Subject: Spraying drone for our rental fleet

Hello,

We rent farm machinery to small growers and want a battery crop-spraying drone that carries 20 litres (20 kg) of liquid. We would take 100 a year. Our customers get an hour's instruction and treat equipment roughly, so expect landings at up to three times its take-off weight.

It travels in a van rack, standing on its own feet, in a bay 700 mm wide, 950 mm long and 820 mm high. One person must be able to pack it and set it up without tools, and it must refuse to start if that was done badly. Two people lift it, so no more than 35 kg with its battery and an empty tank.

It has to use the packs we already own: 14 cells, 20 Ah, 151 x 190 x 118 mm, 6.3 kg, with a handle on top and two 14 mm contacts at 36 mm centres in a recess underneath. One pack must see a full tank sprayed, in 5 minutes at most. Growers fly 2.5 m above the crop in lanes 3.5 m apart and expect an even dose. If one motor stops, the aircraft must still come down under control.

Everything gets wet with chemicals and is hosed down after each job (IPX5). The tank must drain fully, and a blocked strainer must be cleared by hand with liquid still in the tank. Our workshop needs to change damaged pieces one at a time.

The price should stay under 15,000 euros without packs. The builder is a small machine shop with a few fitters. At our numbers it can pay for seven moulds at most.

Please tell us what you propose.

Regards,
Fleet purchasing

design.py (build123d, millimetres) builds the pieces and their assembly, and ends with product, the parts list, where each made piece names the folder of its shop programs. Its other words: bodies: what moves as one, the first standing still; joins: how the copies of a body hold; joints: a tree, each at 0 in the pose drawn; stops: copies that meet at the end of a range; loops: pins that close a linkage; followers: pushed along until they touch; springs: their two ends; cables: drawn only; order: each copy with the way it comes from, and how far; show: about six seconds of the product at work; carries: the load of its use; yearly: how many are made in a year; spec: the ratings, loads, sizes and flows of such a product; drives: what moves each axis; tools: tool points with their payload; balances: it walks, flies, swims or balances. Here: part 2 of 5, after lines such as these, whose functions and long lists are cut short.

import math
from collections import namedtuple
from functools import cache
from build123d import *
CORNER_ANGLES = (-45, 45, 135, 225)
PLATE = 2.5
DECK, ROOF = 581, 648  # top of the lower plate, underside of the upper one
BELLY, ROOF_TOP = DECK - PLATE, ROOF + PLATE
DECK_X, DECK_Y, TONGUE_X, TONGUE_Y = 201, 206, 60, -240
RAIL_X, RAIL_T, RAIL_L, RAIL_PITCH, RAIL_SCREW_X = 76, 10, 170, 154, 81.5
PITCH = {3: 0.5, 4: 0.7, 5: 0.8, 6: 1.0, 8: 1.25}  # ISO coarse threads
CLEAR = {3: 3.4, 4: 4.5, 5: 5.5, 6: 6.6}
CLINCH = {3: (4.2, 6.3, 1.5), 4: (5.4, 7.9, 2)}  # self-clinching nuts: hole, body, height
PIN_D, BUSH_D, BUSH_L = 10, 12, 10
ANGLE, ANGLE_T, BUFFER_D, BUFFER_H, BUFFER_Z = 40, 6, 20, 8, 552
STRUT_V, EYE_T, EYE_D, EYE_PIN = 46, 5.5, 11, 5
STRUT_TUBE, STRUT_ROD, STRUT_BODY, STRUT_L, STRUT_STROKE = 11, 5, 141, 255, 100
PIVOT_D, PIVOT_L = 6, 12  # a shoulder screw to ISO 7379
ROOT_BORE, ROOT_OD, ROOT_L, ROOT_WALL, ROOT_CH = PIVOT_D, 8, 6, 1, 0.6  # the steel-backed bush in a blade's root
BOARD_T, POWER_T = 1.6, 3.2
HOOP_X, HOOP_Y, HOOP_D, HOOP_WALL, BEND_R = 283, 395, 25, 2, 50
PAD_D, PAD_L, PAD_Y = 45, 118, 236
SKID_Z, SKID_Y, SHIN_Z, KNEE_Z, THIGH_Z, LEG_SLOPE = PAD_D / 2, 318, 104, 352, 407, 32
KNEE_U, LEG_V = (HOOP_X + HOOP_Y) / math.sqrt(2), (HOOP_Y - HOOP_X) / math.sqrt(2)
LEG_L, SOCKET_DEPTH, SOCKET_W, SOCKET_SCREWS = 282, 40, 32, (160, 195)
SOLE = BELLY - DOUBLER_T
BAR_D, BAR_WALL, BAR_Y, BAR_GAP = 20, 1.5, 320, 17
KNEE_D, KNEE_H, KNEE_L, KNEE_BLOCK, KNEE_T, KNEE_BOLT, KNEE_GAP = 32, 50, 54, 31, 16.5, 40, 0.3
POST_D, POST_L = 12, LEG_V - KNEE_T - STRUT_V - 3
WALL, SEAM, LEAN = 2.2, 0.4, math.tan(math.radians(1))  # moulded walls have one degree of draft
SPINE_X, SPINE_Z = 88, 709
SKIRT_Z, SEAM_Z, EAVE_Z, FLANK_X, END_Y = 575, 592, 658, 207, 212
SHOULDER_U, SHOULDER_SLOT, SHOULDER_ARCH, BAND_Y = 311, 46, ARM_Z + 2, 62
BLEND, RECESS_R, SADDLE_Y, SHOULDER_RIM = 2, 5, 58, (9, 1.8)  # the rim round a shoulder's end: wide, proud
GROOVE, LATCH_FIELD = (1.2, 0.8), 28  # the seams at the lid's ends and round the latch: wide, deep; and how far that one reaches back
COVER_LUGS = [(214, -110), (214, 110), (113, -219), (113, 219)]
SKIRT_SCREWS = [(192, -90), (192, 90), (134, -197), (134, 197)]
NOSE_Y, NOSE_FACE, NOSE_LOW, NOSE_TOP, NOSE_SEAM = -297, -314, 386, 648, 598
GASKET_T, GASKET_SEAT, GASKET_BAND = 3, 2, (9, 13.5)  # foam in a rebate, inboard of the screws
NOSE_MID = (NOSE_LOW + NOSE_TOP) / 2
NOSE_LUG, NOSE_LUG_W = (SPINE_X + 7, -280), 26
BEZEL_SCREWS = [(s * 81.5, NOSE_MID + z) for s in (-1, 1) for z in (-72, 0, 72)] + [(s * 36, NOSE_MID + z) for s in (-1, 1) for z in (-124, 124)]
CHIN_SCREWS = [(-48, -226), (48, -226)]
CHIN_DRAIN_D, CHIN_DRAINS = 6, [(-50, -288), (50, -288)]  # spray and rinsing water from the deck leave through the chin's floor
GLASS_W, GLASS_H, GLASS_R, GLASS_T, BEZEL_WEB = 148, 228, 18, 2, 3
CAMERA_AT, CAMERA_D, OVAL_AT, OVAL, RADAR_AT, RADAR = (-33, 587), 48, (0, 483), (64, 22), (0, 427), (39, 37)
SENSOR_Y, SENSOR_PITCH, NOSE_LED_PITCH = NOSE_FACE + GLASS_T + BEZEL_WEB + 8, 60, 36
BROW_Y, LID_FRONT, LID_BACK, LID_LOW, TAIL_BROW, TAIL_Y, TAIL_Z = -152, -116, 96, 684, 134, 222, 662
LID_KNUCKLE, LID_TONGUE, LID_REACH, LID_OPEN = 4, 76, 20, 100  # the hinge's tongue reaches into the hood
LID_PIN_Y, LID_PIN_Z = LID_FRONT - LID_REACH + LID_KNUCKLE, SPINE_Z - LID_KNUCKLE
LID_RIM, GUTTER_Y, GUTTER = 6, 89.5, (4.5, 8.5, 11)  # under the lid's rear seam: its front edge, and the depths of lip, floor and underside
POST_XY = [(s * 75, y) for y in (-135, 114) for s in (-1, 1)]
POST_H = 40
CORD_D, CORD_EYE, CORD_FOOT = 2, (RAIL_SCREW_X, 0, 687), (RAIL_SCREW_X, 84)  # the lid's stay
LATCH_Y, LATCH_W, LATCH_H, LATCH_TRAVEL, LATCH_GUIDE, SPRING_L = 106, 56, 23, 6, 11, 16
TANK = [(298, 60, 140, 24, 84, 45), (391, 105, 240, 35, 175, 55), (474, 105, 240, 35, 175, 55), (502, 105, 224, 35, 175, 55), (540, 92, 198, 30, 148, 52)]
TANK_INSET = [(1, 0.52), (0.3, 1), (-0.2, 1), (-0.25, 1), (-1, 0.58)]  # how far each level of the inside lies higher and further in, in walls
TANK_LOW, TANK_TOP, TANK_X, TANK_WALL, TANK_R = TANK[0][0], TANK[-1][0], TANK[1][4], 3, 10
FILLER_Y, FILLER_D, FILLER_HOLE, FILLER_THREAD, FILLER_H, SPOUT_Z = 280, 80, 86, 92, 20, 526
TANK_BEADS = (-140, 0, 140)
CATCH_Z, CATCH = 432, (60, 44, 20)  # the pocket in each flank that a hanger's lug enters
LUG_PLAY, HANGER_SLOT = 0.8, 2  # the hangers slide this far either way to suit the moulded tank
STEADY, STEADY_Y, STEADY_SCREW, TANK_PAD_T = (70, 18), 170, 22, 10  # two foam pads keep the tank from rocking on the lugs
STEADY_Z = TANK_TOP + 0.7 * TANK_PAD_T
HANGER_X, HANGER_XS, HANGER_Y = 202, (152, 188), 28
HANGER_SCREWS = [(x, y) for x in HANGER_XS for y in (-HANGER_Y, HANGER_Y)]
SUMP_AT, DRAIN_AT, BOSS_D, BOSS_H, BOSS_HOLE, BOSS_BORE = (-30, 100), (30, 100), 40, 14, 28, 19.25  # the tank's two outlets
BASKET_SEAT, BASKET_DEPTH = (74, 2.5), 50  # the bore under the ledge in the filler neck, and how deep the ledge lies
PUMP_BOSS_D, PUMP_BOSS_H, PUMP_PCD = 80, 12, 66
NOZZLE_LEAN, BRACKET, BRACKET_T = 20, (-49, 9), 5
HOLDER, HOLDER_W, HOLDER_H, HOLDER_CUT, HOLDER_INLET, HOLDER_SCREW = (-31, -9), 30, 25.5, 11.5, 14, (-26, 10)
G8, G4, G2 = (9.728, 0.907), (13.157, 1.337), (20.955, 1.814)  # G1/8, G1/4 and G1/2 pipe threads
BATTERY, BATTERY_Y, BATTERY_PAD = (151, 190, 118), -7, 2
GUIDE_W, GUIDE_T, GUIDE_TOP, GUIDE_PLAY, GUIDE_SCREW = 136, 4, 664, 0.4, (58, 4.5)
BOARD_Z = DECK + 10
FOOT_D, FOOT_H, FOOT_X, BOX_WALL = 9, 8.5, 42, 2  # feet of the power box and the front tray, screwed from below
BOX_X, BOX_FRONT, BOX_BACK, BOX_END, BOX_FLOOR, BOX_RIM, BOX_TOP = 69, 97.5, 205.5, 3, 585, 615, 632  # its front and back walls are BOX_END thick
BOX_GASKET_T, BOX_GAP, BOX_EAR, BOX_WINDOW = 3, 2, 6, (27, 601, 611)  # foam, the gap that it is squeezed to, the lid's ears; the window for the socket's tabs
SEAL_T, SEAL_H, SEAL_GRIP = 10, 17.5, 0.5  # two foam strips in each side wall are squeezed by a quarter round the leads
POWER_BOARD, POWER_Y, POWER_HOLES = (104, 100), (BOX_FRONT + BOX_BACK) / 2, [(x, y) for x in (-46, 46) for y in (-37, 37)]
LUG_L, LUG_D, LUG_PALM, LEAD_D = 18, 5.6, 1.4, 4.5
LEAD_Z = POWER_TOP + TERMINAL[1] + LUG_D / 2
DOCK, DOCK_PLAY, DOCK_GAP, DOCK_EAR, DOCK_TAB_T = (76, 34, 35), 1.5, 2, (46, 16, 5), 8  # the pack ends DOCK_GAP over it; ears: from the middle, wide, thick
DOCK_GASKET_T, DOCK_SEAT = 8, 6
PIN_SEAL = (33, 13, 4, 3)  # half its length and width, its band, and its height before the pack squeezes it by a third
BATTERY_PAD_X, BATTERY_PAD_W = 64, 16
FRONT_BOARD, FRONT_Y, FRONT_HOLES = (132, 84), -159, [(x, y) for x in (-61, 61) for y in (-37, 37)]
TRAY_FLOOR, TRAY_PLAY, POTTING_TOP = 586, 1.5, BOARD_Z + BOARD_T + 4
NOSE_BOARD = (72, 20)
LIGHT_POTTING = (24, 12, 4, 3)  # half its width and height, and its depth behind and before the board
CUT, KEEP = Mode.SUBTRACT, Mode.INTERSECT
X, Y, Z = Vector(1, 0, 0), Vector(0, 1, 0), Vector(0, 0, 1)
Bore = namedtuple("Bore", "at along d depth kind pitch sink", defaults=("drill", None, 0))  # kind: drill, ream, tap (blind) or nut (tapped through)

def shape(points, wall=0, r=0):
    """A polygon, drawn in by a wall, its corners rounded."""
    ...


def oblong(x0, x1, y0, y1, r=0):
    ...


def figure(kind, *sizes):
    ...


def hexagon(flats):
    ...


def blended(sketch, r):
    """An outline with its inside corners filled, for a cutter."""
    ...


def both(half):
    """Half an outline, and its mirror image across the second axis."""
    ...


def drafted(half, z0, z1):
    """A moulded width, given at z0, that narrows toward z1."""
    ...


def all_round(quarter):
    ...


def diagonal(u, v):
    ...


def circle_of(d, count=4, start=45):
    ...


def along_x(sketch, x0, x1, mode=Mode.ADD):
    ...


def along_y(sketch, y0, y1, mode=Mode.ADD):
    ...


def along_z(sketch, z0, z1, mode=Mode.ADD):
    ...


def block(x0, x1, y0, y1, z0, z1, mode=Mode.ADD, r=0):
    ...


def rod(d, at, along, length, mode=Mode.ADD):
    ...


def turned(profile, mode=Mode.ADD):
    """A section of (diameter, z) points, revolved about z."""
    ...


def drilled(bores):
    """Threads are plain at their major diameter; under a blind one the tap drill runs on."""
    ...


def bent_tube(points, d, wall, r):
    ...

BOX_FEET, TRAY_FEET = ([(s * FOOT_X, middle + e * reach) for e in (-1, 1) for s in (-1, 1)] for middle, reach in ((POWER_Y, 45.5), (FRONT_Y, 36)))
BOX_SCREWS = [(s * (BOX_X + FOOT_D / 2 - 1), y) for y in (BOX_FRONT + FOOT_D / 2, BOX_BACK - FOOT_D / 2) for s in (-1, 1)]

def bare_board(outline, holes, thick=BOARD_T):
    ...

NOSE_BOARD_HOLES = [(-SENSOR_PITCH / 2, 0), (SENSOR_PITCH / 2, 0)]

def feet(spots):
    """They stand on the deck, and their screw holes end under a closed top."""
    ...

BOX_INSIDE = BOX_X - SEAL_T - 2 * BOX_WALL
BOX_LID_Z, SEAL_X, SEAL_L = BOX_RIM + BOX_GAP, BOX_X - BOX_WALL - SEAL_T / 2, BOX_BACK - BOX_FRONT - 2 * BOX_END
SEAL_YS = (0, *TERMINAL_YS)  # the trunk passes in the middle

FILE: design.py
@cache
def make_power_box():
    """Its side walls are double combs: the leads are laid into them from above, on the lower seals."""
    front, back, (half, sill, lintel) = BOX_FRONT + BOX_END, BOX_BACK - BOX_END, BOX_WINDOW
    with BuildPart() as box:
        block(-BOX_X, BOX_X, BOX_FRONT, BOX_BACK, BOX_FLOOR, BOX_RIM)
        block(-BOX_INSIDE, BOX_INSIDE, front, back, BOX_FLOOR + BOX_WALL, BOX_RIM, CUT)
        along_y(oblong(-half, half, sill, lintel, 1), BOX_FRONT, front, CUT)
        for y in SEAL_YS:
            along_x(Pos(POWER_Y + y, BOX_RIM) * figure(SlotCenterToCenter, 2 * (BOX_RIM - LEAD_Z), LEAD_D + 0.6, 90), -BOX_X, BOX_X, CUT)
        for x, y in BOX_SCREWS:  # the lid stops on these columns
            rod(FOOT_D, (x, y, BOX_FLOOR), Z, BOX_LID_Z - BOX_FLOOR)
            rod(4, (x, y, BOX_LID_Z), -Z, 7.5, CUT)
        for x in (-SEAL_X, SEAL_X):
            block(x - SEAL_T / 2, x + SEAL_T / 2, front, back, 2 * LEAD_Z - BOX_LID_Z, BOX_LID_Z, CUT)
        for x, y in POWER_HOLES:
            rod(7, (x, POWER_Y + y, DECK), Z, BOARD_Z - DECK)
            rod(2.3, (x, POWER_Y + y, BOARD_Z), -Z, 7.5, CUT)
        feet(BOX_FEET)
    return box.part


@cache
def make_box_lid():
    """Its dome keeps it flat on the foam. With the tail cover off, it lifts and slides out to the rear."""
    with BuildPart() as lid:
        block(-BOX_X, BOX_X, BOX_FRONT, BOX_BACK, BOX_LID_Z, BOX_LID_Z + BOX_END)
        block(-BOX_INSIDE - BOX_END, BOX_INSIDE + BOX_END, BOX_FRONT, BOX_BACK, BOX_LID_Z, BOX_TOP, r=3)
        block(-BOX_INSIDE, BOX_INSIDE, BOX_FRONT + BOX_END, BOX_BACK - BOX_END, BOX_LID_Z, BOX_TOP - BOX_WALL, CUT, r=1)
        for x, y in BOX_SCREWS:
            block(*sorted((x, math.copysign(BOX_INSIDE + 1, x))), y - FOOT_D / 2 + 1, y + FOOT_D / 2 - 1, BOX_LID_Z, BOX_LID_Z + BOX_EAR)
            rod(FOOT_D, (x, y, BOX_LID_Z), Z, BOX_EAR)
            rod(CLEAR[3], (x, y, BOX_LID_Z), Z, BOX_EAR, CUT)
    return lid.part


@cache
def make_lead_seal():
    """y = 0 is the edge that meets its fellow; the notches are a little narrower than the leads."""
    with BuildPart() as seal:
        with BuildSketch():
            add(oblong(-SEAL_L / 2, SEAL_L / 2, 0, SEAL_H))
            with Locations(*[(y, 0) for y in SEAL_YS]):
                Circle((LEAD_D - SEAL_GRIP) / 2, mode=CUT)
        extrude(amount=SEAL_T / 2, both=True)
    return seal.part


@cache
def make_box_gasket():
    with BuildPart() as gasket:
        block(1 - BOX_X, BOX_X - 1, -BOX_END / 2, BOX_END / 2, 0, BOX_GASKET_T)
    return gasket.part


@cache
def make_socket_gasket():
    """Round the socket's tabs, between its back and the power box. y is the height over the floor."""
    half, sill, lintel = BOX_WINDOW
    with BuildPart() as gasket:
        along_z(oblong(-half - 6, half + 6, sill - 6, BOX_RIM, 3), 0, DOCK_GASKET_T)
        along_z(oblong(-half, half, sill, lintel, 1), 0, DOCK_GASKET_T, CUT)
    return gasket.part


@cache
def make_pin_seal():
    """Lies on the socket, round all its pins. It pushes the pack up with 33 N, about half of the pack's weight."""
    x, y, band, high = PIN_SEAL
    with BuildPart() as seal:
        along_z(oblong(-x, x, -y, y, 3), 0, high)
        along_z(oblong(band - x, x - band, band - y, y - band, 1), 0, high, CUT)
    return seal.part


TRAY = [size + 2 * TRAY_PLAY for size in FRONT_BOARD]


@cache
def make_front_tray():
    """The front board lies on its four pegs and is potted in it."""
    with BuildPart() as tray:
        along_z(Pos(0, FRONT_Y) * figure(RectangleRounded, *[size + 2 * BOX_WALL for size in TRAY], 4 + BOX_WALL), TRAY_FLOOR, POTTING_TOP + 1)
        along_z(Pos(0, FRONT_Y) * figure(RectangleRounded, *TRAY, 4), TRAY_FLOOR + BOX_WALL, POTTING_TOP + 1, CUT)
        for x, y in FRONT_HOLES:
            rod(6, (x, FRONT_Y + y, TRAY_FLOOR), Z, BOARD_Z - TRAY_FLOOR)
            rod(2.8, (x, FRONT_Y + y, BOARD_Z), Z, BOARD_T + 1)
        feet(TRAY_FEET)
    return tray.part


@cache
def make_potting():
    """It covers all copper and leads; only the sealed plugs, the shielded coils and the potted converter stand out of it."""
    with BuildPart() as potting:
        along_z(Pos(0, FRONT_Y) * figure(RectangleRounded, *TRAY, 4), TRAY_FLOOR + BOX_WALL, POTTING_TOP)
        add(make_front_tray(), mode=CUT)
        for x, y in TRAY_FEET:
            rod(FOOT_D / 2, (x, y, DECK), Z, FOOT_H, CUT)
        along_z(Pos(0, FRONT_Y) * figure(RectangleRounded, *FRONT_BOARD, 3), BOARD_Z, BOARD_Z + BOARD_T, CUT)
    return potting.part


@cache
def make_battery_guide():
    """y = 0 is the face that the pack slides down."""
    high, (x, y) = GUIDE_TOP - DECK, GUIDE_SCREW
    with BuildPart() as guide:
        along_x(shape([(0, 0), (GUIDE_T, 0), (GUIDE_T, high), (GUIDE_T - 1, high), (0, high - 12)]), -GUIDE_W / 2, GUIDE_W / 2)
        along_y(oblong(-DOCK[0] / 2 - DOCK_PLAY, DOCK[0] / 2 + DOCK_PLAY, -10, DOCK[2] + DOCK_PLAY, 3), 0, GUIDE_T, CUT)  # the socket slides in through it
        for s in (-1, 1):
            rod(8, (s * x, y, 0), Z, 12)
            rod(2.8, (s * x, y, 0), Z, 12, CUT)
    return guide.part


@cache
def make_front_board():
    return bare_board(RectangleRounded(*FRONT_BOARD, 3), FRONT_HOLES)


@cache
def make_nose_board():
    return bare_board(RectangleRounded(*NOSE_BOARD, 3), NOSE_BOARD_HOLES)


@cache
def make_light_potting():
    """Clear, and cast round the nose board between its screws; only the sealed plug stands out of it."""
    half, high, back, front = LIGHT_POTTING
    with BuildPart() as potting:
        block(-half, half, -high, high, -back, BOARD_T + front)
        block(-half, half, -NOSE_BOARD[1] / 2, NOSE_BOARD[1] / 2, 0, BOARD_T, CUT)
    return potting.part


# ---------------------------------------------------------------- landing gear
LEG_WAY = Vector(-math.cos(math.radians(LEG_SLOPE)), 0, math.sin(math.radians(LEG_SLOPE)))  # from the knee to the frame, at a corner
LEG_TOP = Vector(KNEE_U, 0, THIGH_Z) + LEG_WAY * LEG_L
LEG_BOLT = LEG_TOP - LEG_WAY * (SOCKET_DEPTH / 2)
HOOP_HALF = [(*diagonal(LEG_TOP.X, LEG_V), LEG_TOP.Z), (HOOP_X, HOOP_Y, THIGH_Z), (HOOP_X, HOOP_Y, SHIN_Z), (HOOP_X, SKID_Y, SKID_Z)]
HOOP_PATH = [(x, -y, z) for x, y, z in HOOP_HALF] + HOOP_HALF[::-1]
BAR_HALF = [(*diagonal(KNEE_U - BAR_GAP, LEG_V), 0), (HOOP_X - HOOP_Y + BAR_Y, BAR_Y, 0)]
BAR_PATH = [(-x, y, z) for x, y, z in BAR_HALF] + BAR_HALF[::-1]


def cross_hole(u, z, d, sx, sy):
    (x, y), (a, b) = diagonal(u, LEG_V + d / 2), diagonal(0, -1)
    return Bore((sx * x, sy * y, z), Vector(sx * a, sy * b, 0), CLEAR[5], d)


HOOP_HOLES = [cross_hole(u, z, HOOP_D, 1, s) for s in (-1, 1) for u, z in ((LEG_BOLT.X, LEG_BOLT.Z), (KNEE_U, KNEE_Z))]
BAR_HOLES = [cross_hole(KNEE_U - KNEE_BOLT, 0, BAR_D, s, 1) for s in (-1, 1)]


@cache
def make_hoop():
    with BuildPart() as hoop:
        add(bent_tube(HOOP_PATH, HOOP_D, HOOP_WALL, BEND_R))
        drilled(HOOP_HOLES)
    return hoop.part


@cache
def make_crossbar():
    with BuildPart() as bar:
        add(bent_tube(BAR_PATH, BAR_D, BAR_WALL, BEND_R))
        drilled(BAR_HOLES)
    return bar.part


@cache
def make_skid_pad():
    with BuildPart() as pad:
        Cylinder(PAD_D / 2, PAD_L)
        fillet(pad.edges().filter_by(GeomType.CIRCLE), 5)
        Hole(HOOP_D / 2 + 0.05)
    return pad.part


SOCKET_MOUTH = LEG_TOP - LEG_WAY * SOCKET_DEPTH
SOCKET_BORE = Bore(tuple(SOCKET_MOUTH), LEG_WAY, HOOP_D + 0.25, SOCKET_DEPTH + 0.5)
SOCKET_TAPS = [Bore((u, 0, SOLE), -Z, 6, 14, "tap") for u in SOCKET_SCREWS]
SOCKET_BOLT = Bore((LEG_BOLT.X, SOCKET_W / 2, LEG_BOLT.Z), -Y, CLEAR[5], SOCKET_W)


@cache
def make_leg_socket():
    up = Vector(LEG_WAY.Z, 0, -LEG_WAY.X) * (SOCKET_W / 2)
    mouth, heel = SOCKET_MOUTH, LEG_TOP + LEG_WAY * 12
    crest = mouth + up + LEG_WAY * ((SOLE - (mouth + up).Z) / LEG_WAY.Z)
    back = SOCKET_SCREWS[0] - 9
    with BuildPart() as socket:
        side = [(back, SOLE), (back, SOLE - 20), *[(p.X, p.Z) for p in (heel - up, mouth - up, mouth + up, crest)]]
        along_y(blended(shape(side), 7.5), -SOCKET_W / 2, SOCKET_W / 2)
        drilled([SOCKET_BORE, SOCKET_BOLT, *SOCKET_TAPS])
    return socket.part


KNEE_HOLES = [Bore((x, 0, KNEE_T), -Z, CLEAR[5], KNEE_T) for x in (0, -KNEE_BOLT)]


@cache
def make_knee_half():
    """The leg runs along y and the crossbar comes from -x; the halves part at z = 0."""
    with BuildPart() as half:
        rod(KNEE_D, (0, -KNEE_H / 2, 0), Y, KNEE_H)
        along_y(shape([(-KNEE_L, 0), (0, 0), circle_of(KNEE_D, 1, 52)[0], (5, KNEE_T), (-KNEE_L, KNEE_T)]), -KNEE_BLOCK / 2, KNEE_BLOCK / 2)
        split(bisect_by=Plane.XY.offset(KNEE_GAP), keep=Keep.TOP)
        rod(HOOP_D, (0, -KNEE_H / 2, 0), Y, KNEE_H, CUT)
        rod(BAR_D, (-KNEE_L, 0, 0), X, KNEE_L, CUT)
        drilled(KNEE_HOLES)
    return half.part


POST_PIN, POST_CLIP, POST_END = EYE_PIN - 0.04, (4, POST_L + 6, 0.9), POST_L + 8.5  # groove for DIN 6799 4
POST_TAP = Bore((0, 0, 0), Z, 5, 8.5, "tap")


@cache
def make_strut_post():
    with BuildPart() as post:
        turned([(0, 0), (POST_D, 0), (POST_D, POST_L), (POST_PIN, POST_L), (POST_PIN, POST_END - 0.4), (POST_PIN - 0.8, POST_END), (0, POST_END)])
        d, z, w = POST_CLIP
        turned([(d, z), (EYE_PIN, z), (EYE_PIN, z + w), (d, z + w)], CUT)
        drilled([POST_TAP])
    return post.part


# ---------------------------------------------------------------- covers
OPEN = SKIRT_Z - 20  # skins run on below the skirt and are trimmed


def blend(edges, w):
    """Only the outside of a skin is blended."""
    if not w:
        fillet(edges, BLEND)


def shoulder_skin(w):
    """Shoulder, rim, pad and rib of one corner, drawn in by w."""
    end, (wide, proud) = SHOULDER_U + 1.2, SHOULDER_RIM
    section = lambda half, top: shape(both([*drafted(half, OPEN, top - 14)[:2], (half - 9, top)]), w)
    with BuildPart(mode=Mode.PRIVATE) as skin:
        loft([Plane.YZ.offset(u) * section(half, EAVE_Z) for u, half in ((205, 56), (end - wide / 2 - 1, 42.7))])
        fillet(skin.edges().filter_by_position(Axis.Z, EAVE_Z - 20, EAVE_Z + 1).filter_by_position(Axis.X, 220, end - wide), 4 - w)
        with BuildPart(mode=Mode.PRIVATE) as rim:
            along_x(section(43 + proud, EAVE_Z + proud), end - 2 * wide, end + 1)
            along_y(shape([(end - wide - 3 + w, OPEN), *drafted(end - w, OPEN, 720)[:2], (end - wide - 3 + w + (720 - OPEN) * LEAN, 720)]), -60, 60, KEEP)
            blend(rim.edges().filter_by_position(Axis.Z, OPEN + 10, 720), w)
        with BuildPart(mode=Mode.PRIVATE) as pad:
            loft([Plane.YZ.offset(u) * shape(both([*drafted(half, EAVE_Z - 8, EAVE_Z + 5)[:2], (half - 9, top)]), w) for u, half, top in ((190, 28, 680), (SHOULDER_U - 5, 25, 672))])
            along_y(shape(drafted(SHOULDER_U - 6 - w, EAVE_Z - 8, 720)), -60, 60, KEEP)
            blend(pad.edges().filter_by_position(Axis.Z, EAVE_Z - 6, 720).filter_by_position(Axis.X, 200, end), w)
        with BuildPart(mode=Mode.PRIVATE) as rib:
            along_y(shape([(149, 666), (150, 688), (163, 700), (236, 692), (256, 672), (257, 666)], w), -10, 10)
            along_x(shape(drafted(9.4 - w, 660, 720)), 140, 260, KEEP)
            blend(rib.edges().filter_by_position(Axis.Z, 667, 720), w)
        add([rim.part, pad.part, rib.part])
    return skin.part


@cache
def side_skin(w):
    """The right side of the body, drawn in by w."""
    flank, inner = drafted(FLANK_X + 0.4, OPEN, SEAM_Z + 8)[:2], [(SPINE_X + 0.2 + (z - SEAM_Z) * LEAN, z) for z in (690, OPEN)]
    with BuildPart(mode=Mode.PRIVATE) as ramp:
        along_y(shape([(268 - w, EAVE_Z - 1 - w), (330, EAVE_Z - 1 - w), (330, 720), (100, 720 - w)]), -150, 150)
        extrude(Plane.XY.offset(720) * oblong(201 - w, 330, -34 - w, 34 + w, RECESS_R + w), 720 - EAVE_Z - 3 + w, dir=-Z, taper=1)  # trough round the pad
    with BuildPart(mode=Mode.PRIVATE) as band:
        along_y(shape([(110, OPEN), *[(x + 7, z) for x, z in flank], (FLANK_X + 2, EAVE_Z + 3), (174, 688), (124, 694), (112, 686)], w), -BAND_Y - 8, BAND_Y + 8)
        extrude(Plane.XY.offset(OPEN) * shape([(100, -BAND_Y + 6), (FLANK_X - 5, -BAND_Y - 4), (FLANK_X + 14, -BAND_Y + 8), (FLANK_X + 14, BAND_Y - 8), (FLANK_X - 5, BAND_Y + 4), (100, BAND_Y - 6)], w), 720 - OPEN, taper=1, mode=KEEP)
        blend(band.edges().filter_by_position(Axis.Z, OPEN + 1, 720), w)
    with BuildPart(mode=Mode.PRIVATE) as saddle:
        along_y(shape([(SPINE_X + 3, 670), (SPINE_X + 3.5, 691), (104, 697), (134, 696.5), (146, 688), (147, 670)], w), -SADDLE_Y - 5, SADDLE_Y + 5)
        along_x(shape(both([(SADDLE_Y + 4, 660), (SADDLE_Y - 6, 710)]), w), SPINE_X, 150, KEEP)
        blend(saddle.edges().filter_by_position(Axis.Z, 671, 720), w)
    with BuildPart(mode=Mode.PRIVATE) as grip:
        along_y(shape([(FLANK_X + 12, 614), (FLANK_X - 1, 620), (FLANK_X - 4.5, EAVE_Z - 1), (185, 672), (184, 690), (FLANK_X + 12, 690)], -w), -45, 45)
        along_x(shape(drafted(39 + w, 700, 600)), 170, 230, KEEP)
        fillet(grip.edges().filter_by(lambda e: abs(e.center().Y) > 1 and e.center().X < FLANK_X + 8 and e.center().Z < 688), RECESS_R / 2 + w)
    with BuildPart(mode=Mode.PRIVATE) as skin:
        along_y(shape([*flank, (FLANK_X - 5, EAVE_Z - 2), (168, 682), *inner], w), -END_Y - 5, END_Y + 5)
        along_x(shape(both([*drafted(END_Y + 0.4, OPEN, EAVE_Z - 2)[:2], (130, 704)]), w), SPINE_X - 5, FLANK_X + 5, KEEP)
        blend(skin.edges().filter_by_position(Axis.Z, EAVE_Z - 3, 720).filter_by_position(Axis.X, SPINE_X + 5, FLANK_X), w)
        for a in CORNER_ANGLES[:2]:
            add(Rot(0, 0, a) * ramp.part, mode=CUT)
        for a in CORNER_ANGLES[:2]:
            add(Rot(0, 0, a) * shoulder_skin(w))
        add([band.part, saddle.part])
        add(grip.part, mode=CUT)
    return skin.part


def side_shell(z0, z1):
    slot = Pos(0, SHOULDER_ARCH) * figure(Circle, SHOULDER_SLOT / 2) + shape(drafted(SHOULDER_SLOT / 2 + (SHOULDER_ARCH - OPEN) * LEAN, OPEN, SHOULDER_ARCH))
    with BuildPart(mode=Mode.PRIVATE) as shell:
        add(side_skin(0))
        add(side_skin(WALL), mode=CUT)
        block(0, 300, -300, 300, z0, z1, KEEP)
        along_x(shape(drafted(END_Y - 2 * WALL, OPEN, ROOF_TOP + 3.5)), SPINE_X - 5, SPINE_X + 5, CUT)  # the frame passes under its inner wall
        for a in CORNER_ANGLES[:2]:
            extrude(Rot(0, 0, a) * (Plane.YZ.offset(SHOULDER_U - 10) * slot), 12, mode=CUT)
    return shell.part


LUG_W, LUG_H, LUG_TUBE = 16, 14, 7.6


def lug(place, high, hole, wide=LUG_W):
    """A screw lug that stands out along y of its place. Above the seam it is cored from below, round a tube for the screw."""
    outline = both([(wide / 2, -8.8), (wide / 2 - 1, 7.2)])
    extrude(place * shape(outline, r=2), high, taper=1)
    if hole > 3:
        extrude(place * (shape(outline, WALL - 0.4, 1) - figure(Circle, LUG_TUBE / 2)), high - WALL, taper=0.6, mode=CUT)
    extrude(place * figure(Circle, hole / 2), high, taper=-0.6 * (hole > 3), mode=CUT)


def cover_lugs(z0, z1, hole):
    for x, y in COVER_LUGS:
        lug(Pos(x, y, z0) * Rot(0, 0, -90 if x > FLANK_X else 180 * (y < 0)), z1 - z0, hole)


@cache
def make_side_cover():
    with BuildPart() as cover:
        add(side_shell(SEAM_Z, 720))
        cover_lugs(SEAM_Z, SEAM_Z + LUG_H, 3.8)
    return cover.part


def skirt(x0, x1, y0, y1, tabs):
    """One of the three strips under a side cover, between the arms' slots."""
    with BuildPart(mode=Mode.PRIVATE) as strips:
        add(side_shell(SKIRT_Z, SEAM_Z))
        cover_lugs(SKIRT_Z + 1, SEAM_Z, 2.8)
    with BuildPart() as strip:
        add(strips.solids().sort_by_distance((*tabs[0], SEAM_Z))[0])
        for x, y in tabs:
            block(x + x0, x + x1, y + y0, y + y1, BELLY - PLATE, BELLY, r=1)
            rod(CLEAR[4], (x, y, BELLY), -Z, PLATE, CUT)
    return strip.part


@cache
def make_flank_skirt():
    with BuildPart(mode=Mode.PRIVATE) as lip:  # stiffens the strip's free ends
        along_z(shape([(x, s * (x - 46)) for s, x in ((1, FLANK_X - 9), (1, 260), (-1, 260), (-1, FLANK_X - 9))]), BELLY - PLATE, BELLY)
        add(side_skin(WALL / 2), mode=KEEP)
    with BuildPart() as strip:
        add([skirt(-7, FLANK_X - 1 - SKIRT_SCREWS[0][0], -16, 16, SKIRT_SCREWS[:2]), lip.part])
    return strip.part


@cache
def make_end_skirt_a():
    return skirt(-14, 4.5, -(END_Y - 1 + SKIRT_SCREWS[2][1]), 7, SKIRT_SCREWS[2:3])


@cache
def make_end_skirt_b():
    with BuildPart() as strip:
        add(mirror(make_end_skirt_a(), Plane.XZ, mode=Mode.PRIVATE))
    return strip.part


def spine_section(y, top, w=0, cut=(19, 19), r=19, low=NOSE_LOW, half=SPINE_X):
    """The section of nose and spine at y: an oblong with chamfered, rounded corners."""
    a, b = cut
    return Plane.XZ.offset(-y) * shape(both([(half - a, low), (half, low + b), (half, top - b), (half - a, top)]), w, max(r - w, 0))


SPINE_CUT = dict(cut=(25, 22), r=10)


def spine(y0, y1, w):
    with BuildPart(mode=Mode.PRIVATE) as skin:
        extrude(spine_section(y0, SPINE_Z, w, **SPINE_CUT), y1 - y0, dir=Y)
    return skin.part


def nose_flange(z0, z1):
    """The inner flange that the bezel is screwed to"""
    with BuildPart(mode=Mode.PRIVATE) as flange:
        extrude(spine_section(NOSE_Y, NOSE_TOP, 1), 3, dir=Y)
        extrude(spine_section(NOSE_Y, NOSE_TOP, GASKET_BAND[1] + 1), 3, dir=Y, mode=CUT)
        for x, z in BEZEL_SCREWS:
            rod(9.4, (x, NOSE_Y, z), Y, 10)
        block(-100, 100, NOSE_Y, 0, z0, z1, KEEP)
    return flange.part


def nose_lugs(z0, z1, hole):
    for s in (-1, 1):
        lug(Pos(s * NOSE_LUG[0], NOSE_LUG[1], z0) * Rot(0, 0, -90 * s), z1 - z0, hole, NOSE_LUG_W)


POST_TOP = ROOF_TOP + POST_H


def screw_wells(spots, skin):
    for x, y in spots:
        with BuildPart(mode=Mode.PRIVATE) as well:
            rod(14, (x, y, POST_TOP), Z, 30)
            add(skin, mode=KEEP)
        add(well.part)
        rod(9.5, (x, y, POST_TOP + 2.5), Z, 30, CUT)
        rod(CLEAR[4], (x, y, POST_TOP), Z, 30, CUT)


@cache
def make_hood():
    back = LID_FRONT - SEAM
    with BuildPart() as hood:
        for w, mode in ((0, Mode.ADD), (WALL, CUT)):
            loft([spine_section(NOSE_Y, NOSE_TOP, w), spine_section(BROW_Y, SPINE_Z, w, **SPINE_CUT), spine_section(back, SPINE_Z, w, **SPINE_CUT)], ruled=True, mode=mode)
        block(-100, 100, NOSE_Y, back, NOSE_LOW, NOSE_SEAM, CUT)
        block(-100, 100, -END_Y + WALL, back, NOSE_LOW, ROOF_TOP + 3.5, CUT)  # the frame passes under it
        add(nose_flange(NOSE_SEAM, 700))
        nose_lugs(NOSE_SEAM, NOSE_SEAM + LUG_H, 3.8)
        screw_wells(POST_XY[:2], spine(BROW_Y, back, 1))
        notch = LID_TONGUE / 2 + 0.5
        block(-notch - 13, notch + 13, LID_PIN_Y - LID_KNUCKLE - 3, LID_PIN_Y + LID_KNUCKLE, LID_PIN_Z - LID_KNUCKLE, SPINE_Z - 1)  # cheeks for the lid's pins
        block(-notch, notch, LID_PIN_Y - LID_KNUCKLE - 2 * SEAM, back, LID_LOW, SPINE_Z, CUT)
        rod(3.1, (-notch - 10, LID_PIN_Y, LID_PIN_Z), X, 2 * notch + 20, CUT)
        drilled([Bore((x, NOSE_Y, z), Y, 2.3, 9) for x, z in BEZEL_SCREWS if z > NOSE_SEAM])
    return hood.part


@cache
def make_chin():
    back = -END_Y + WALL
    with BuildPart() as chin:
        for w, mode in ((0, Mode.ADD), (WALL, CUT)):
            with BuildPart(mode=Mode.PRIVATE) as skin:
                extrude(spine_section(NOSE_Y, NOSE_TOP, w), back - NOSE_Y, dir=Y)
                along_x(shape([(-320, 370), (-247, 370), (-247, 480), (back, 538), (back, 660), (-320, 660)], w), -100, 100, KEEP)
                for s in (-1, 1):  # room for the leg sockets
                    along_z(shape([(s * 62, back + 8), (s * 100, back + 8), (s * 100, back - 30)], -w), 500, BELLY + w, CUT)
            add(skin.part, mode=mode)
        block(-100, 100, NOSE_Y, back, NOSE_SEAM, 700, CUT)
        block(-SPINE_X + WALL, SPINE_X - WALL, back - WALL, back, BELLY + WALL, NOSE_SEAM, CUT)
        block(-TONGUE_X - 1, TONGUE_X + 1, back - 5, back, BELLY, NOSE_SEAM, CUT)
        add(nose_flange(300, NOSE_SEAM))
        nose_lugs(NOSE_SEAM - LUG_H, NOSE_SEAM, 2.8)
        for x, y in CHIN_SCREWS:
            block(x - 5, x + 5, y - 5, back - 1, BELLY - 14, BELLY, r=1)
            rod(2.8, (x, y, BELLY), -Z, 14, CUT)
        drilled([Bore((x, NOSE_Y, z), Y, 2.3, 9) for x, z in BEZEL_SCREWS if z < NOSE_SEAM])
        drilled([Bore((x, y, NOSE_LOW), Z, CHIN_DRAIN_D, WALL) for x, y in CHIN_DRAINS])
    return chin.part


@cache
def make_nose_gasket():
    with BuildPart() as gasket:
        extrude(spine_section(0, NOSE_TOP, GASKET_BAND[0] + 0.2), GASKET_T, dir=Y)
        extrude(spine_section(0, NOSE_TOP, GASKET_BAND[1]), GASKET_T, dir=Y, mode=CUT)
    return gasket.part


def nose_windows(play):
    with BuildSketch(mode=Mode.PRIVATE) as windows:
        with Locations(CAMERA_AT):
            Circle(CAMERA_D / 2 + play)
        with Locations(OVAL_AT):
            SlotOverall(OVAL[0] + 2 * play, OVAL[1] + 2 * play)
        with Locations(RADAR_AT):
            RectangleRounded(RADAR[0] + 2 * play, RADAR[1] + 2 * play, 3 + play)
    return windows.sketch


BEZEL_SEAT = NOSE_Y - 6
SENSOR_SCREWS = [(x + s * SENSOR_PITCH / 2, z) for x, z in (CAMERA_AT, RADAR_AT, OVAL_AT) for s in (-1, 1)]


@cache
def make_bezel():
    web = NOSE_FACE + GLASS_T + BEZEL_WEB
    with BuildPart() as bezel:
        loft([spine_section(NOSE_Y, NOSE_TOP), spine_section(NOSE_Y - 5, NOSE_TOP), spine_section(NOSE_FACE, NOSE_TOP - 12, cut=(14, 14), r=14, low=NOSE_LOW + 12, half=SPINE_X - 9.5)], ruled=True)
        along_y(Pos(0, NOSE_MID) * figure(RectangleRounded, GLASS_W + 1, GLASS_H + 1, GLASS_R + 0.5), NOSE_FACE, NOSE_FACE + GLASS_T, CUT)
        along_y(Pos(0, NOSE_MID) * figure(RectangleRounded, GLASS_W, GLASS_H + 6, GLASS_R), web, NOSE_Y, CUT)
        extrude(spine_section(NOSE_Y, NOSE_TOP, GASKET_BAND[0]), GASKET_SEAT, dir=-Y, mode=CUT)
        along_y(nose_windows(0.4), NOSE_FACE, web, CUT)
        along_y(Pos(*OVAL_AT) * figure(Rectangle, OVAL[0] + 2, OVAL[1] + 2), NOSE_FACE + GLASS_T, web)
        along_y(Pos(*OVAL_AT) * figure(SlotOverall, NOSE_LED_PITCH + 12, 14), NOSE_FACE, web, CUT)
        for x, z in SENSOR_SCREWS:
            rod(8, (x, web, z), Y, SENSOR_Y - web)
            rod(2.3, (x, SENSOR_Y, z), -Y, 9, CUT)
        for x, z in BEZEL_SCREWS:
            wide, high = (3.6, 7) if abs(x) > GLASS_W / 2 else (8, 4)
            along_y(oblong(x - wide - 4 * (x < -GLASS_W / 2), x + wide + 4 * (x > GLASS_W / 2), z - high - 5 * (z < NOSE_LOW + 20), z + high + 5 * (z > NOSE_TOP - 20), 1.5), NOSE_FACE, BEZEL_SEAT, CUT)
            rod(CLEAR[3], (x, BEZEL_SEAT, z), Y, NOSE_Y - BEZEL_SEAT, CUT)
    return bezel.part


@cache
def make_nose_glass():
    with BuildPart() as glass:
        along_y(Pos(0, NOSE_MID) * figure(RectangleRounded, GLASS_W, GLASS_H, GLASS_R), 0, GLASS_T)
        along_y(nose_windows(0.3), 0, GLASS_T, CUT)
    return glass.part


@cache
def make_lamp_window():
    with BuildPart() as window:
        along_y(figure(SlotOverall, *OVAL), 0, GLASS_T)
    return window.part


LID_PAD, LID_PAD_T, LID_PAD_Y = (60, 5), 6, 18  # squeezed by a quarter on the pack, it lifts the lid against the latch with about 10 N
LID_PAD_Z = DECK + BATTERY_PAD + BATTERY[2] - LID_PAD_T / 4
LID_RAIL = [(73.5, 698.5), (86.5, 686), (88.5, 689), (88.5, 694), (81, 700.5), (75, 700)]

@cache
def make_lid():
    front, back, half = LID_FRONT + SEAM, LID_BACK - SEAM, LID_TONGUE / 2
    with BuildPart() as lid:
        add(spine(front, back, 0))
        add(spine(front + WALL, back - WALL, WALL), mode=CUT)
        add(spine(LID_FRONT, LID_BACK, LID_RIM), mode=CUT)  # its rear rim drips into the gutter
        block(-100, 100, LID_FRONT, LID_BACK, NOSE_LOW, LID_LOW, CUT)
        block(-half, half, LID_PIN_Y, front + WALL, SPINE_Z - WALL, SPINE_Z)
        for y in (front, back - GROOVE[0]):
            add(spine(y, y + GROOVE[0], -1) - spine(y, y + GROOVE[0], GROOVE[1]), mode=CUT)
        along_z(Pos(0, LID_PAD_Y) * figure(RectangleRounded, *LID_PAD, 1.5), LID_PAD_Z + LID_PAD_T, SPINE_Z - 1)  # seat of the pad
        rod(2 * LID_KNUCKLE, (-half, LID_PIN_Y, LID_PIN_Z), X, LID_TONGUE)
        along_x(Pos(LID_PIN_Y, LID_PIN_Z - 3) * figure(SlotCenterToCenter, 6, 3.6, 90), 11 - half, half - 11, CUT)  # the pins go in from here
        for s in (-1, 1):
            block(*sorted((s * half, s * (half - WALL))), LID_PIN_Y, GUTTER_Y - 2, SPINE_Z - LID_RIM, SPINE_Z - 1)  # rib
            rod(3.3, (s * half, LID_PIN_Y, LID_PIN_Z), -s * X, 11, CUT)
            with BuildPart(mode=Mode.PRIVATE) as rail:  # for the fingers
                along_y(shape([(s * x, z) for x, z in LID_RAIL]), LID_FRONT + 6, LID_BACK - 4)
                along_z(shape([(s * 70, LID_FRONT - 2), (s * 92, LID_FRONT + 14), (s * 92, LID_BACK - 12), (s * 70, LID_BACK + 4)]), LID_LOW, SPINE_Z, KEEP)
            add(rail.part)
        along_y(shape([(RAIL_X + 2, LID_LOW), (SPINE_X - 1.5, LID_LOW), (SPINE_X - 1.5, LID_LOW + 2), (RAIL_X + 2, LID_LOW + 10)]), -4, 4)  # eye for the stay
        rod(CORD_D + 0.6, Vector(CORD_EYE) - Y * 4, Y, 8, CUT)
    return lid.part


@cache
def make_lid_pad():
    with BuildPart() as pad:
        along_z(figure(RectangleRounded, *LID_PAD, 1.5), 0, LID_PAD_T)
    return pad.part


@cache
def make_battery_pad():
    with BuildPart() as pad:
        along_z(figure(RectangleRounded, BATTERY_PAD_W, BATTERY[1] - 16, 4), 0, BATTERY_PAD)
    return pad.part


STEM, STEM_KEY, LATCH_KEEPER = (20, 12), (14, 8, 1), (-16, 18, 3)  # the latch's stem, its key in the keeper, and the keeper's ends and thickness


@cache
def make_tail():
    front, low = LID_BACK + SEAM, SPINE_Z - LATCH_GUIDE
    with BuildPart() as tail:
        for w, mode in ((0, Mode.ADD), (WALL, CUT)):
            loft([spine_section(front, SPINE_Z, w, **SPINE_CUT), spine_section(TAIL_BROW, SPINE_Z, w, **SPINE_CUT), spine_section(TAIL_Y - w, TAIL_Z, w, **SPINE_CUT)], ruled=True, mode=mode)
        lip, floor, under = GUTTER
        with BuildPart(mode=Mode.PRIVATE) as gutter:  # leads what runs in at the seam down both sides, clear of the socket and the board
            add([spine(GUTTER_Y, front, lip), spine(front, front + WALL, 1)])
            add([spine(GUTTER_Y + 1.6, front, 0) - spine(GUTTER_Y, front, floor), spine(GUTTER_Y, front + WALL, under)], mode=CUT)
        add(gutter.part)
        block(-100, 100, GUTTER_Y, TAIL_Y, NOSE_LOW, SKIRT_Z + 1, CUT)
        block(-100, 100, GUTTER_Y, END_Y - WALL, NOSE_LOW, ROOF_TOP + 3.5, CUT)
        for s in (-1, 1):  # sills that the lid shuts on
            block(*sorted((s * (SPINE_X - WALL), s * SPINE_X)), front - 14, front + 1, ROOF_TOP + 3.5, LID_LOW)
        screw_wells(POST_XY[2:], spine(front, TAIL_BROW, 1))
        block(-STEM[0] / 2 - 6, STEM[0] / 2 + 6, front, LATCH_Y + STEM[1] / 2 + SPRING_L + 3, low, SPINE_Z - 1)
        block(-STEM[0] / 2 - 0.3, STEM[0] / 2 + 0.3, LATCH_Y - STEM[1] / 2, LATCH_Y + STEM[1] / 2 + LATCH_TRAVEL, low, SPINE_Z, CUT)
        rod(6.6, (0, LATCH_Y, low + 4.5), Y, STEM[1] / 2 + SPRING_L, CUT)
        field = oblong(-LID_TONGUE / 2, LID_TONGUE / 2, front - LATCH_FIELD, front + LATCH_FIELD, 4)
        along_z(offset(field, GROOVE[0], mode=Mode.PRIVATE) - field, SPINE_Z - GROOVE[1], SPINE_Z, CUT)
        block(1 - SPINE_X, SPINE_X - 1, END_Y - WALL, TAIL_Y - 1, SKIRT_Z + 1, DECK)  # its floor shuts the gap behind the deck
        block(WALL + 0.3 - SPINE_X, SPINE_X - WALL - 0.3, DECK_Y + 0.3, END_Y, BELLY, DECK)
        for s in (-1, 1):  # forks that grip the lower plate's edge
            block(s * 30 - 6, s * 30 + 6, DECK_Y - 6, TAIL_Y - 1, SKIRT_Z + 1, DECK + 3)
        block(-40, 40, DECK_Y - 6, DECK_Y + 0.3, BELLY - 0.2, DECK + 0.2, CUT)
    return tail.part


@cache
def make_latch():
    with BuildPart() as latch:
        along_y(shape(both([(LATCH_W / 2, 0), (LATCH_W / 2 - 3, LATCH_H)])), -7, 7)
        fillet(latch.edges().filter_by(Axis.Y).group_by(Axis.Z)[-1], 8)
        fillet(latch.edges().filter_by_position(Axis.Z, 1, LATCH_H + 1).filter_by(lambda e: abs(e.center().Y) > 6), 2.5)
        block(-LATCH_W / 2 - 2, LATCH_W / 2 + 2, LID_BACK - LATCH_Y + 1, STEM[1] / 2 + LATCH_TRAVEL + 2, 0, 3, r=3)
        tip = LID_BACK - LATCH_Y - 4.5
        along_x(shape([(tip, 0), (-6, 0), (-6, 12), (tip, 1)]), -12, 12)  # its nose lies over the lid, which shuts past the ramp
        block(-STEM[0] / 2, STEM[0] / 2, -STEM[1] / 2, STEM[1] / 2, -LATCH_GUIDE - 0.5, 0)
        along_z(figure(Rectangle, *STEM_KEY[:2]), -LATCH_GUIDE - 0.5 - STEM_KEY[2], 0)
        rod(2.8, (0, 0, -LATCH_GUIDE - 2), Z, 13.5, CUT)
    return latch.part


@cache
def make_latch_keeper():
    """Longer than the latch's tab is high, so that a finger's push doesn't cock it."""
    front, back, t = LATCH_KEEPER
    with BuildPart() as keeper:
        block(-STEM[0] / 2 - 5, STEM[0] / 2 + 5, front, back, 0, t, r=2)
        along_z(figure(Rectangle, STEM_KEY[0] + 0.4, STEM_KEY[1] + 0.4), t - STEM_KEY[2], t, CUT)
        Hole(2)
    return keeper.part


SPRING_WIRE, SPRING_D, SPRING_FREE = 0.6, 6, 21


@cache
def make_latch_spring():
    with BuildPart() as spring:
        turned([(SPRING_D - 2 * SPRING_WIRE, 0), (SPRING_D, 0), (SPRING_D, SPRING_L), (SPRING_D - 2 * SPRING_WIRE, SPRING_L)])
    return spring.part


# ---------------------------------------------------------------- tank and spray circuit
def faceted(levels):
    """A solid with flat facets through level outlines whose sides are parallel."""
    rings = [[Vector(x, y, z) for x, y in points] for z, points in levels]
    sides = [[a[k - 1], a[k], b[k], b[k - 1]] for a, b in zip(rings, rings[1:]) for k in range(len(a))]
    return Solid(Shell([Face(Wire.make_polygon(p)) for p in (rings[0][::-1], rings[-1], *sides)])).clean()


def catch(play, x0, x1, way=1):
    """The tapered pocket in the tank's right flank, drawn in by play, from x0 to x1."""
    w, h, _ = CATCH
    with BuildPart(mode=Mode.PRIVATE) as lug:
        loft([Plane.YZ.offset(x) * Pos(0, CATCH_Z) * figure(RectangleRounded, w - 2 * less, h - 2 * less, 12 - less) for x in (x0, x1) for less in [play + way * (TANK_X - x) * 1.5 * LEAN]])
    return lug.part


@cache
def tank_skin(w):
    with BuildPart(mode=Mode.PRIVATE) as spout:
        along_x(shape([(150, 410), (236, 410), (FILLER_Y + 58, 490), (FILLER_Y + 58, SPOUT_Z), (150, SPOUT_Z)], w), w - 58, 58 - w)
        fillet(spout.edges(), TANK_R - w)
    with BuildPart(mode=Mode.PRIVATE) as pocket:
        add(catch(-w, TANK_X - CATCH[2] - w, TANK_X + 10))
        fillet(pocket.faces().sort_by(Axis.X)[0].edges(), 4 + w)
    with BuildPart(mode=Mode.PRIVATE) as skin:
        levels = []
        for (z, a, length, c, reach, wing), (rise, share) in zip(TANK, TANK_INSET):
            d = share * w
            a, length, c, reach, wing = a - d, length - d, c - (2 - math.sqrt(2)) * d, reach - d, wing - (math.sqrt(2) - 1) * d
            levels.append((z + rise * w, all_round([(reach, wing), (a, wing + reach - a), (a, length - c), (a - c, length)])))
        add(faceted(levels))
        fillet(skin.edges(), TANK_R - w * 0.8)
        for y in TANK_BEADS:  # stiffen the top
            rod(2 * (40 + w), (-TANK_X, y, TANK_TOP + 36), X, 2 * TANK_X, CUT)
        for feature, mode, r in ((spout.part, Mode.ADD, 2 + w), (pocket.part, CUT, 6 - w), (Rot(0, 0, 180) * pocket.part, CUT, 6 - w)):
            add(feature, mode=mode)
            fillet(skin.edges(Select.NEW), r)
    return skin.part


@cache
def make_tank():
    with BuildPart() as tank:
        add(tank_skin(0))
        add(tank_skin(TANK_WALL), mode=CUT)
        rod(FILLER_HOLE, (0, FILLER_Y, SPOUT_Z), -Z, 8, CUT)
        for at in (SUMP_AT, DRAIN_AT):
            rod(BOSS_HOLE, (*at, TANK_LOW), Z, 8, CUT)
    return tank.part


HANGER_RIM = [(TANK_X + 1, 392), (TANK_X + 1, 504), (140, 554), (140, BELLY)]  # its open edge, toward the tank


@cache
def hanger_skin(w):
    face, top = TANK_X + 1, BELLY - 55 * LEAN * bool(w)
    with BuildPart(mode=Mode.PRIVATE) as skin:
        along_y(shape([(100, 392 - 15 / 26 * (face - 100)), (HANGER_X, 407), (HANGER_X, 546), (HANGER_X - 7, 562), (HANGER_X - 7, top), (100, BELLY)], w), -50, 50)
        along_z(shape([(130, -47), (face + 8, -46), (HANGER_X + 4, -38), (HANGER_X + 4, 38), (face + 8, 46), (130, 47)], w), 380, BELLY, KEEP)
        along_y(shape([*HANGER_RIM, (210, BELLY), (210, 392)]), -50, 50, KEEP)
        if not w:
            along_x(oblong(-35, 35, 412, 541, 3), HANGER_X - 0.6, HANGER_X, CUT)  # field for the label
    return skin.part


@cache
def make_tank_hanger():
    tip = TANK_X - CATCH[2] + 4
    with BuildPart() as hanger:
        add(hanger_skin(0))
        add(hanger_skin(3), mode=CUT)
        with BuildPart(mode=Mode.PRIVATE) as lug:  # the tank rests on it
            add(catch(LUG_PLAY, tip, HANGER_X - 2))
            add(catch(LUG_PLAY + 3, tip, HANGER_X - 2, -0.4), mode=CUT)
        add(Pos(0, 0, LUG_PLAY) * lug.part)
        for y in (-HANGER_Y, HANGER_Y):  # bosses for the inserts
            extrude(Plane.YZ.offset(HANGER_X - 8) * oblong(y - 6.5, y + 6.5, BELLY - 15, BELLY - 0.5, 3), HANGER_X - 8 - HANGER_XS[0] + 6, dir=-X, taper=0.6)
            extrude(Plane.XY.offset(BELLY) * oblong(HANGER_XS[0] + 6, HANGER_XS[1] - 6, y - 3.2, y + 3.2, 2), 11, dir=-Z, taper=1, mode=CUT)
        for x, y in HANGER_SCREWS:
            rod(6, (x, y, BELLY), -Z, 11.5, CUT)
    return hanger.part


@cache
def make_tank_steady():
    high, post = BELLY - STEADY_Z, STEADY_SCREW - 5
    with BuildPart() as steady:
        along_z(figure(RectangleRounded, *STEADY, 3), 0, high)
        for x0, x1 in ((-post, post), (STEADY_SCREW + 5, STEADY[0]), (-STEADY[0], -STEADY_SCREW - 5)):
            along_y(oblong(x0, x1, 4, high - 3, 3), -STEADY[1], STEADY[1], CUT)
        for s in (-1, 1):
            rod(2.8, (s * STEADY_SCREW, 0, high), -Z, 13, CUT)
    return steady.part


@cache
def make_tank_pad():
    with BuildPart() as pad:
        along_z(figure(RectangleRounded, *STEADY, 3), 0, TANK_PAD_T)
    return pad.part


FILLER_PROFILE = [(FILLER_HOLE - 0.2, -TANK_WALL), (FILLER_HOLE - 0.2, 0), (FILLER_THREAD + 4, 0), (FILLER_THREAD + 4, 3), (FILLER_THREAD - 4.5, 3), (FILLER_THREAD - 4.5, 8), (FILLER_THREAD, 8), (FILLER_THREAD, FILLER_H - 2), (FILLER_THREAD - 4, FILLER_H)]
FILLER_PITCH, CAP_D, CAP_H, CAP_TOP, CAP_SEAL, CAP_RELIEF = 3, 100, 21, 4, 2, 6
BASKET_Z = FILLER_H - BASKET_SEAT[1]
FILLER_BORE = [(FILLER_D, FILLER_H), (FILLER_D, BASKET_Z), (BASKET_SEAT[0], BASKET_Z), (BASKET_SEAT[0], -TANK_WALL)]


@cache
def make_filler_neck():
    with BuildPart() as neck:
        turned([*FILLER_PROFILE, *FILLER_BORE])
    return neck.part


CAP_VENT = 10


@cache
def make_filler_cap():
    """z = 0 is the face that the gasket lies on."""
    rim = CAP_TOP - CAP_H
    with BuildPart() as cap:
        turned([(CAP_VENT, 0), (FILLER_THREAD + 0.6, 0), (FILLER_THREAD + 0.6, -CAP_RELIEF), (FILLER_THREAD, -CAP_RELIEF), (FILLER_THREAD, rim), (CAP_D, rim), (CAP_D, CAP_TOP - 2), (CAP_D - 4, CAP_TOP), (CAP_VENT, CAP_TOP)])
    return cap.part


@cache
def make_cap_gasket():
    with BuildPart() as gasket:
        turned([(FILLER_D - 4, 0), (FILLER_THREAD + 0.8, 0), (FILLER_THREAD + 0.8, CAP_SEAL), (FILLER_D - 4, CAP_SEAL)])
    return gasket.part


PUMP_HOLES = [Bore((x, y, -PUMP_BOSS_H), Z, 5, 9.5) for x, y in circle_of(PUMP_PCD)]
PUMP_BOSS_BORE = 50


@cache
def make_pump_boss():
    """A ring that is welded under the tank's closed floor."""
    with BuildPart() as boss:
        turned([(PUMP_BOSS_BORE, -PUMP_BOSS_H), (PUMP_BOSS_D, -PUMP_BOSS_H), (PUMP_BOSS_D, 0), (PUMP_BOSS_BORE, 0)])
        drilled(PUMP_HOLES)
    return boss.part


BOSS_PROFILE = [(BOSS_D, -BOSS_H), (BOSS_D, 0), (BOSS_HOLE - 0.2, 0), (BOSS_HOLE - 0.2, TANK_WALL)]
BOSS_TAP = Bore((0, 0, -BOSS_H), Z, G2[0], BOSS_H - 1, "nut", G2[1])


@cache
def make_drain_boss():
    with BuildPart() as boss:
        turned([(BOSS_BORE, -BOSS_H), *BOSS_PROFILE, (BOSS_BORE, TANK_WALL)])
        drilled([BOSS_TAP])
    return boss.part


HOLDER_XY = [(HOLDER_SCREW[0], s * HOLDER_SCREW[1]) for s in (-1, 1)]
BRACKET_TAPS = [Bore((x, y, BRACKET_T), -Z, 4, BRACKET_T, "nut") for x, y in HOLDER_XY]


@cache
def make_nozzle_bracket():
    """It lies on the back of a rear knee, under the heads of both its bolts."""
    with BuildPart() as bracket:
        with BuildSketch():
            add(oblong(*BRACKET, -KNEE_BLOCK / 2, KNEE_BLOCK / 2, 5))
            with Locations((0, 0), (-KNEE_BOLT, 0)):
                Circle(CLEAR[5] / 2, mode=CUT)
        extrude(amount=BRACKET_T)
        drilled(BRACKET_TAPS)
    return bracket.part


WATERWAY, PORT_DEPTH, PORT_THREAD = 6, 7.5, 6
HOLDER_PORTS = [Bore((HOLDER[0], 0, HOLDER_INLET), X, G8[0], PORT_DEPTH, "tap", G8[1]),
                Bore((HOLDER[1] - HOLDER_CUT / 2, 0, HOLDER_H - HOLDER_CUT / 2), -(X + Z).normalized(), G8[0], PORT_DEPTH, "tap", G8[1])]
HOLDER_HOLES = [Bore((x, y, HOLDER_H), -Z, CLEAR[4], HOLDER_H) for x, y in HOLDER_XY]


@cache
def make_nozzle_holder():
    """An elbow of 45 degrees: the line comes in along the crossbar, and the nozzle points astern."""
    back, front = HOLDER
    with BuildPart() as holder:
        along_y(shape([(back, 0), (front, 0), (front, HOLDER_H - HOLDER_CUT), (front - HOLDER_CUT, HOLDER_H), (back, HOLDER_H)]), -HOLDER_W / 2, HOLDER_W / 2)
        drilled(HOLDER_PORTS + HOLDER_HOLES)
    return holder.part


# ---------------------------------------------------------------- bought parts
HEADS = {"ISO4762": {3: (5.5, 3, 2.5), 4: (7, 4, 3), 5: (8.5, 5, 4)}, "ISO7380": {3: (5.7, 1.65, 2), 4: (7.6, 2.2, 2.5), 5: (9.5, 2.75, 3), 6: (10.5, 3.3, 4), 8: (14, 4.4, 5)}}  # diameter, height, key


def hex_socket(key, top, depth):
    along_z(hexagon(key), top - depth, top, CUT)


@cache
def make_screw(norm, d, length):
    head, high, key = HEADS[norm][d]
    crown = [(head, 0.9 * high), (0.9 * head, high)] if norm == "ISO4762" else [(head, 0.15 * high), (0.9 * head, 0.42 * high), (0.7 * head, 0.75 * high), (0.42 * head, high)]
    with BuildPart() as screw:
        turned([(0, -length), (0.76 * d, -length), (d, 0.12 * d - length), (d, 0), (head, 0), *crown, (0, high)])
        hex_socket(key, high, 0.55 * high)
    return screw.part


@cache
def make_terminal_screw(d, length):
    """z = 0 is the underside of its captive spring washer, which is d / 4 thick."""
    with BuildPart() as screw:
        add(Pos(0, 0, d / 4) * make_screw("ISO7380", d, length))
        rod(2 * d, (0, 0, 0), Z, d / 4)
    return screw.part


@cache
def make_tapping_screw(d, length):
    head, high = 1.9 * d, 0.83 * d
    with BuildPart() as screw:
        turned([(0, -length), (0.2 * d, -length), (d, 0.8 * d - length), (d, 0), (head, 0), (head, 0.57 * high), (0.65 * head, high), (0, high)])
        for a, b in ((0.5 * d, 0.12 * d), (0.12 * d, 0.5 * d)):
            block(-a, a, -b, b, 0.45 * high, high, CUT)
    return screw.part


@cache
def make_set_screw(d, length):
    with BuildPart() as screw:
        turned([(0, -length), (0.76 * d, -length), (d, 0.12 * d - length), (d, 0), (0, 0)])
        hex_socket(d / 2, 0, 0.39 * length)
    return screw.part


@cache
def make_nut(d, flats, high, collar=0):
    with BuildPart() as nut:
        along_z(hexagon(flats), 0, high)
        if collar:
            turned([(0, high), (0.94 * flats, high), (0.8 * flats, high + collar), (0, high + collar)])
        rod(d, (0, 0, 0), Z, high + collar, CUT)
    return nut.part


@cache
def make_clinch_nut(d):
    hole, body, high = CLINCH[d]
    with BuildPart() as nut:
        turned([(d, -0.9), (hole, -0.9), (hole, 0), (body, 0), (body, high), (d, high)])
    return nut.part


@cache
def make_ring(bore, outside, z0, z1):
    """Washers, inserts and dowels."""
    with BuildPart() as ring:
        turned([(bore, z0), (outside, z0), (outside, z1), (bore, z1)])
    return ring.part


@cache
def make_e_clip(groove, outside, thick):
    with BuildPart() as clip:
        add(make_ring(groove, outside, 0, thick))
        along_z(shape([(0, -0.4 * groove), (outside, -0.55 * groove), (outside, 0.55 * groove), (0, 0.4 * groove)]), 0, thick, CUT)
    return clip.part


@cache
def make_bush():
    with BuildPart() as bush:
        turned([(PIN_D, 1), (18, 1), (18, 0), (BUSH_D, 0), (BUSH_D, 1.8 - BUSH_L), (BUSH_D - 0.6, 1 - BUSH_L), (PIN_D, 1 - BUSH_L)])
    return bush.part


@cache
def make_buffer():
    with BuildPart() as buffer:
        turned([(0, 0), (BUFFER_D, 0), (0.84 * BUFFER_D, -BUFFER_H), (0, -BUFFER_H)])
    return buffer.part


@cache
def make_shoulder_screw():
    with BuildPart() as screw:
        turned([(0, -8), (3.2, -8), (4, -7.6), (4, 0), (EYE_PIN, 0), (EYE_PIN, 6), (9, 6), (9, 9.6), (8.2, 10), (0, 10)])
        hex_socket(2.5, 10, 2)
    return screw.part


@cache
def make_root_bush():
    lead = ROOT_CH * math.tan(math.radians(20))
    with BuildPart() as bush:
        Cylinder(ROOT_OD / 2, ROOT_L, align=(Align.CENTER, Align.CENTER, Align.MIN))
        chamfer(bush.edges().filter_by(GeomType.CIRCLE), ROOT_CH, lead, reference=bush.faces().filter_by(GeomType.CYLINDER)[0])
        Cylinder(ROOT_BORE / 2, 3 * ROOT_L, mode=Mode.SUBTRACT)
        chamfer(bush.edges().filter_by(GeomType.CIRCLE).filter_by(lambda e: abs(e.radius - ROOT_BORE / 2) < 0.01), 0.2 * ROOT_WALL)
        with Locations((0, -ROOT_OD / 2, 0)):
            Box(0.1 + 0.008 * ROOT_OD, ROOT_OD, 3 * ROOT_L, mode=Mode.SUBTRACT)  # the joint
    return bush.part


PIVOT_SHANK, PIVOT_NECK, PIVOT_END = PIVOT_D - 0.04, 2.4, 9.5


@cache
def make_blade_bolt():
    with BuildPart() as screw:
        turned([(0, -PIVOT_END), (3.8, -PIVOT_END), (5, 0.6 - PIVOT_END), (5, -PIVOT_NECK), (3.86, -PIVOT_NECK), (3.86, 0), (PIVOT_SHANK, 0), (PIVOT_SHANK, PIVOT_L), (10, PIVOT_L), (10, PIVOT_L + 4.1), (9.2, PIVOT_L + 4.5), (0, PIVOT_L + 4.5)])
        hex_socket(3, PIVOT_L + 4.5, 2.4)
    return screw.part


@cache
def make_standoff(d, flats, high):
    relief = 1.5 * PITCH[d]
    with BuildPart() as standoff:
        rod(1.18 * flats, (0, 0, 0), Z, high)
        chamfer(standoff.edges().filter_by(GeomType.CIRCLE), 0.08 * flats)
        along_z(hexagon(flats).rotate(Axis.Z, 30), 0, high, KEEP)
        rod(d, (0, 0, high), -Z, 2 * d, CUT)
        rod(d - 1.3 * PITCH[d], (0, 0, 0), -Z, relief)
        rod(d, (0, 0, -relief), -Z, 2 * d - relief)
        chamfer(standoff.edges().group_by(Axis.Z)[0], 0.6 * PITCH[d])
    return standoff.part


def strut_eye(way):
    rod(EYE_D, (0, 0, -EYE_T / 2), Z, EYE_T)
    block(*sorted((0, way * 11)), -3.5, 3.5, -EYE_T / 2, EYE_T / 2)
    rod(EYE_PIN + 0.1, (0, 0, -EYE_T / 2), Z, EYE_T, CUT)


@cache
def make_strut_tube():
    with BuildPart() as tube:
        rod(STRUT_TUBE, (11, 0, 0), X, STRUT_BODY - 11)
        chamfer(tube.edges().filter_by(GeomType.CIRCLE), 1)
        rod(STRUT_ROD + 0.1, (STRUT_BODY, 0, 0), -X, STRUT_BODY - 14, CUT)
        strut_eye(1)
    return tube.part


@cache
def make_strut_rod():
    with BuildPart() as part:
        rod(STRUT_ROD, (-10, 0, 0), -X, STRUT_L - STRUT_STROKE - 26)
        strut_eye(-1)
    return part.part


MOTOR_BEARINGS, MOTOR_HUB, STATOR = (2, 20), 26, (58, 20)  # two 6900 bearings in a hub of this diameter
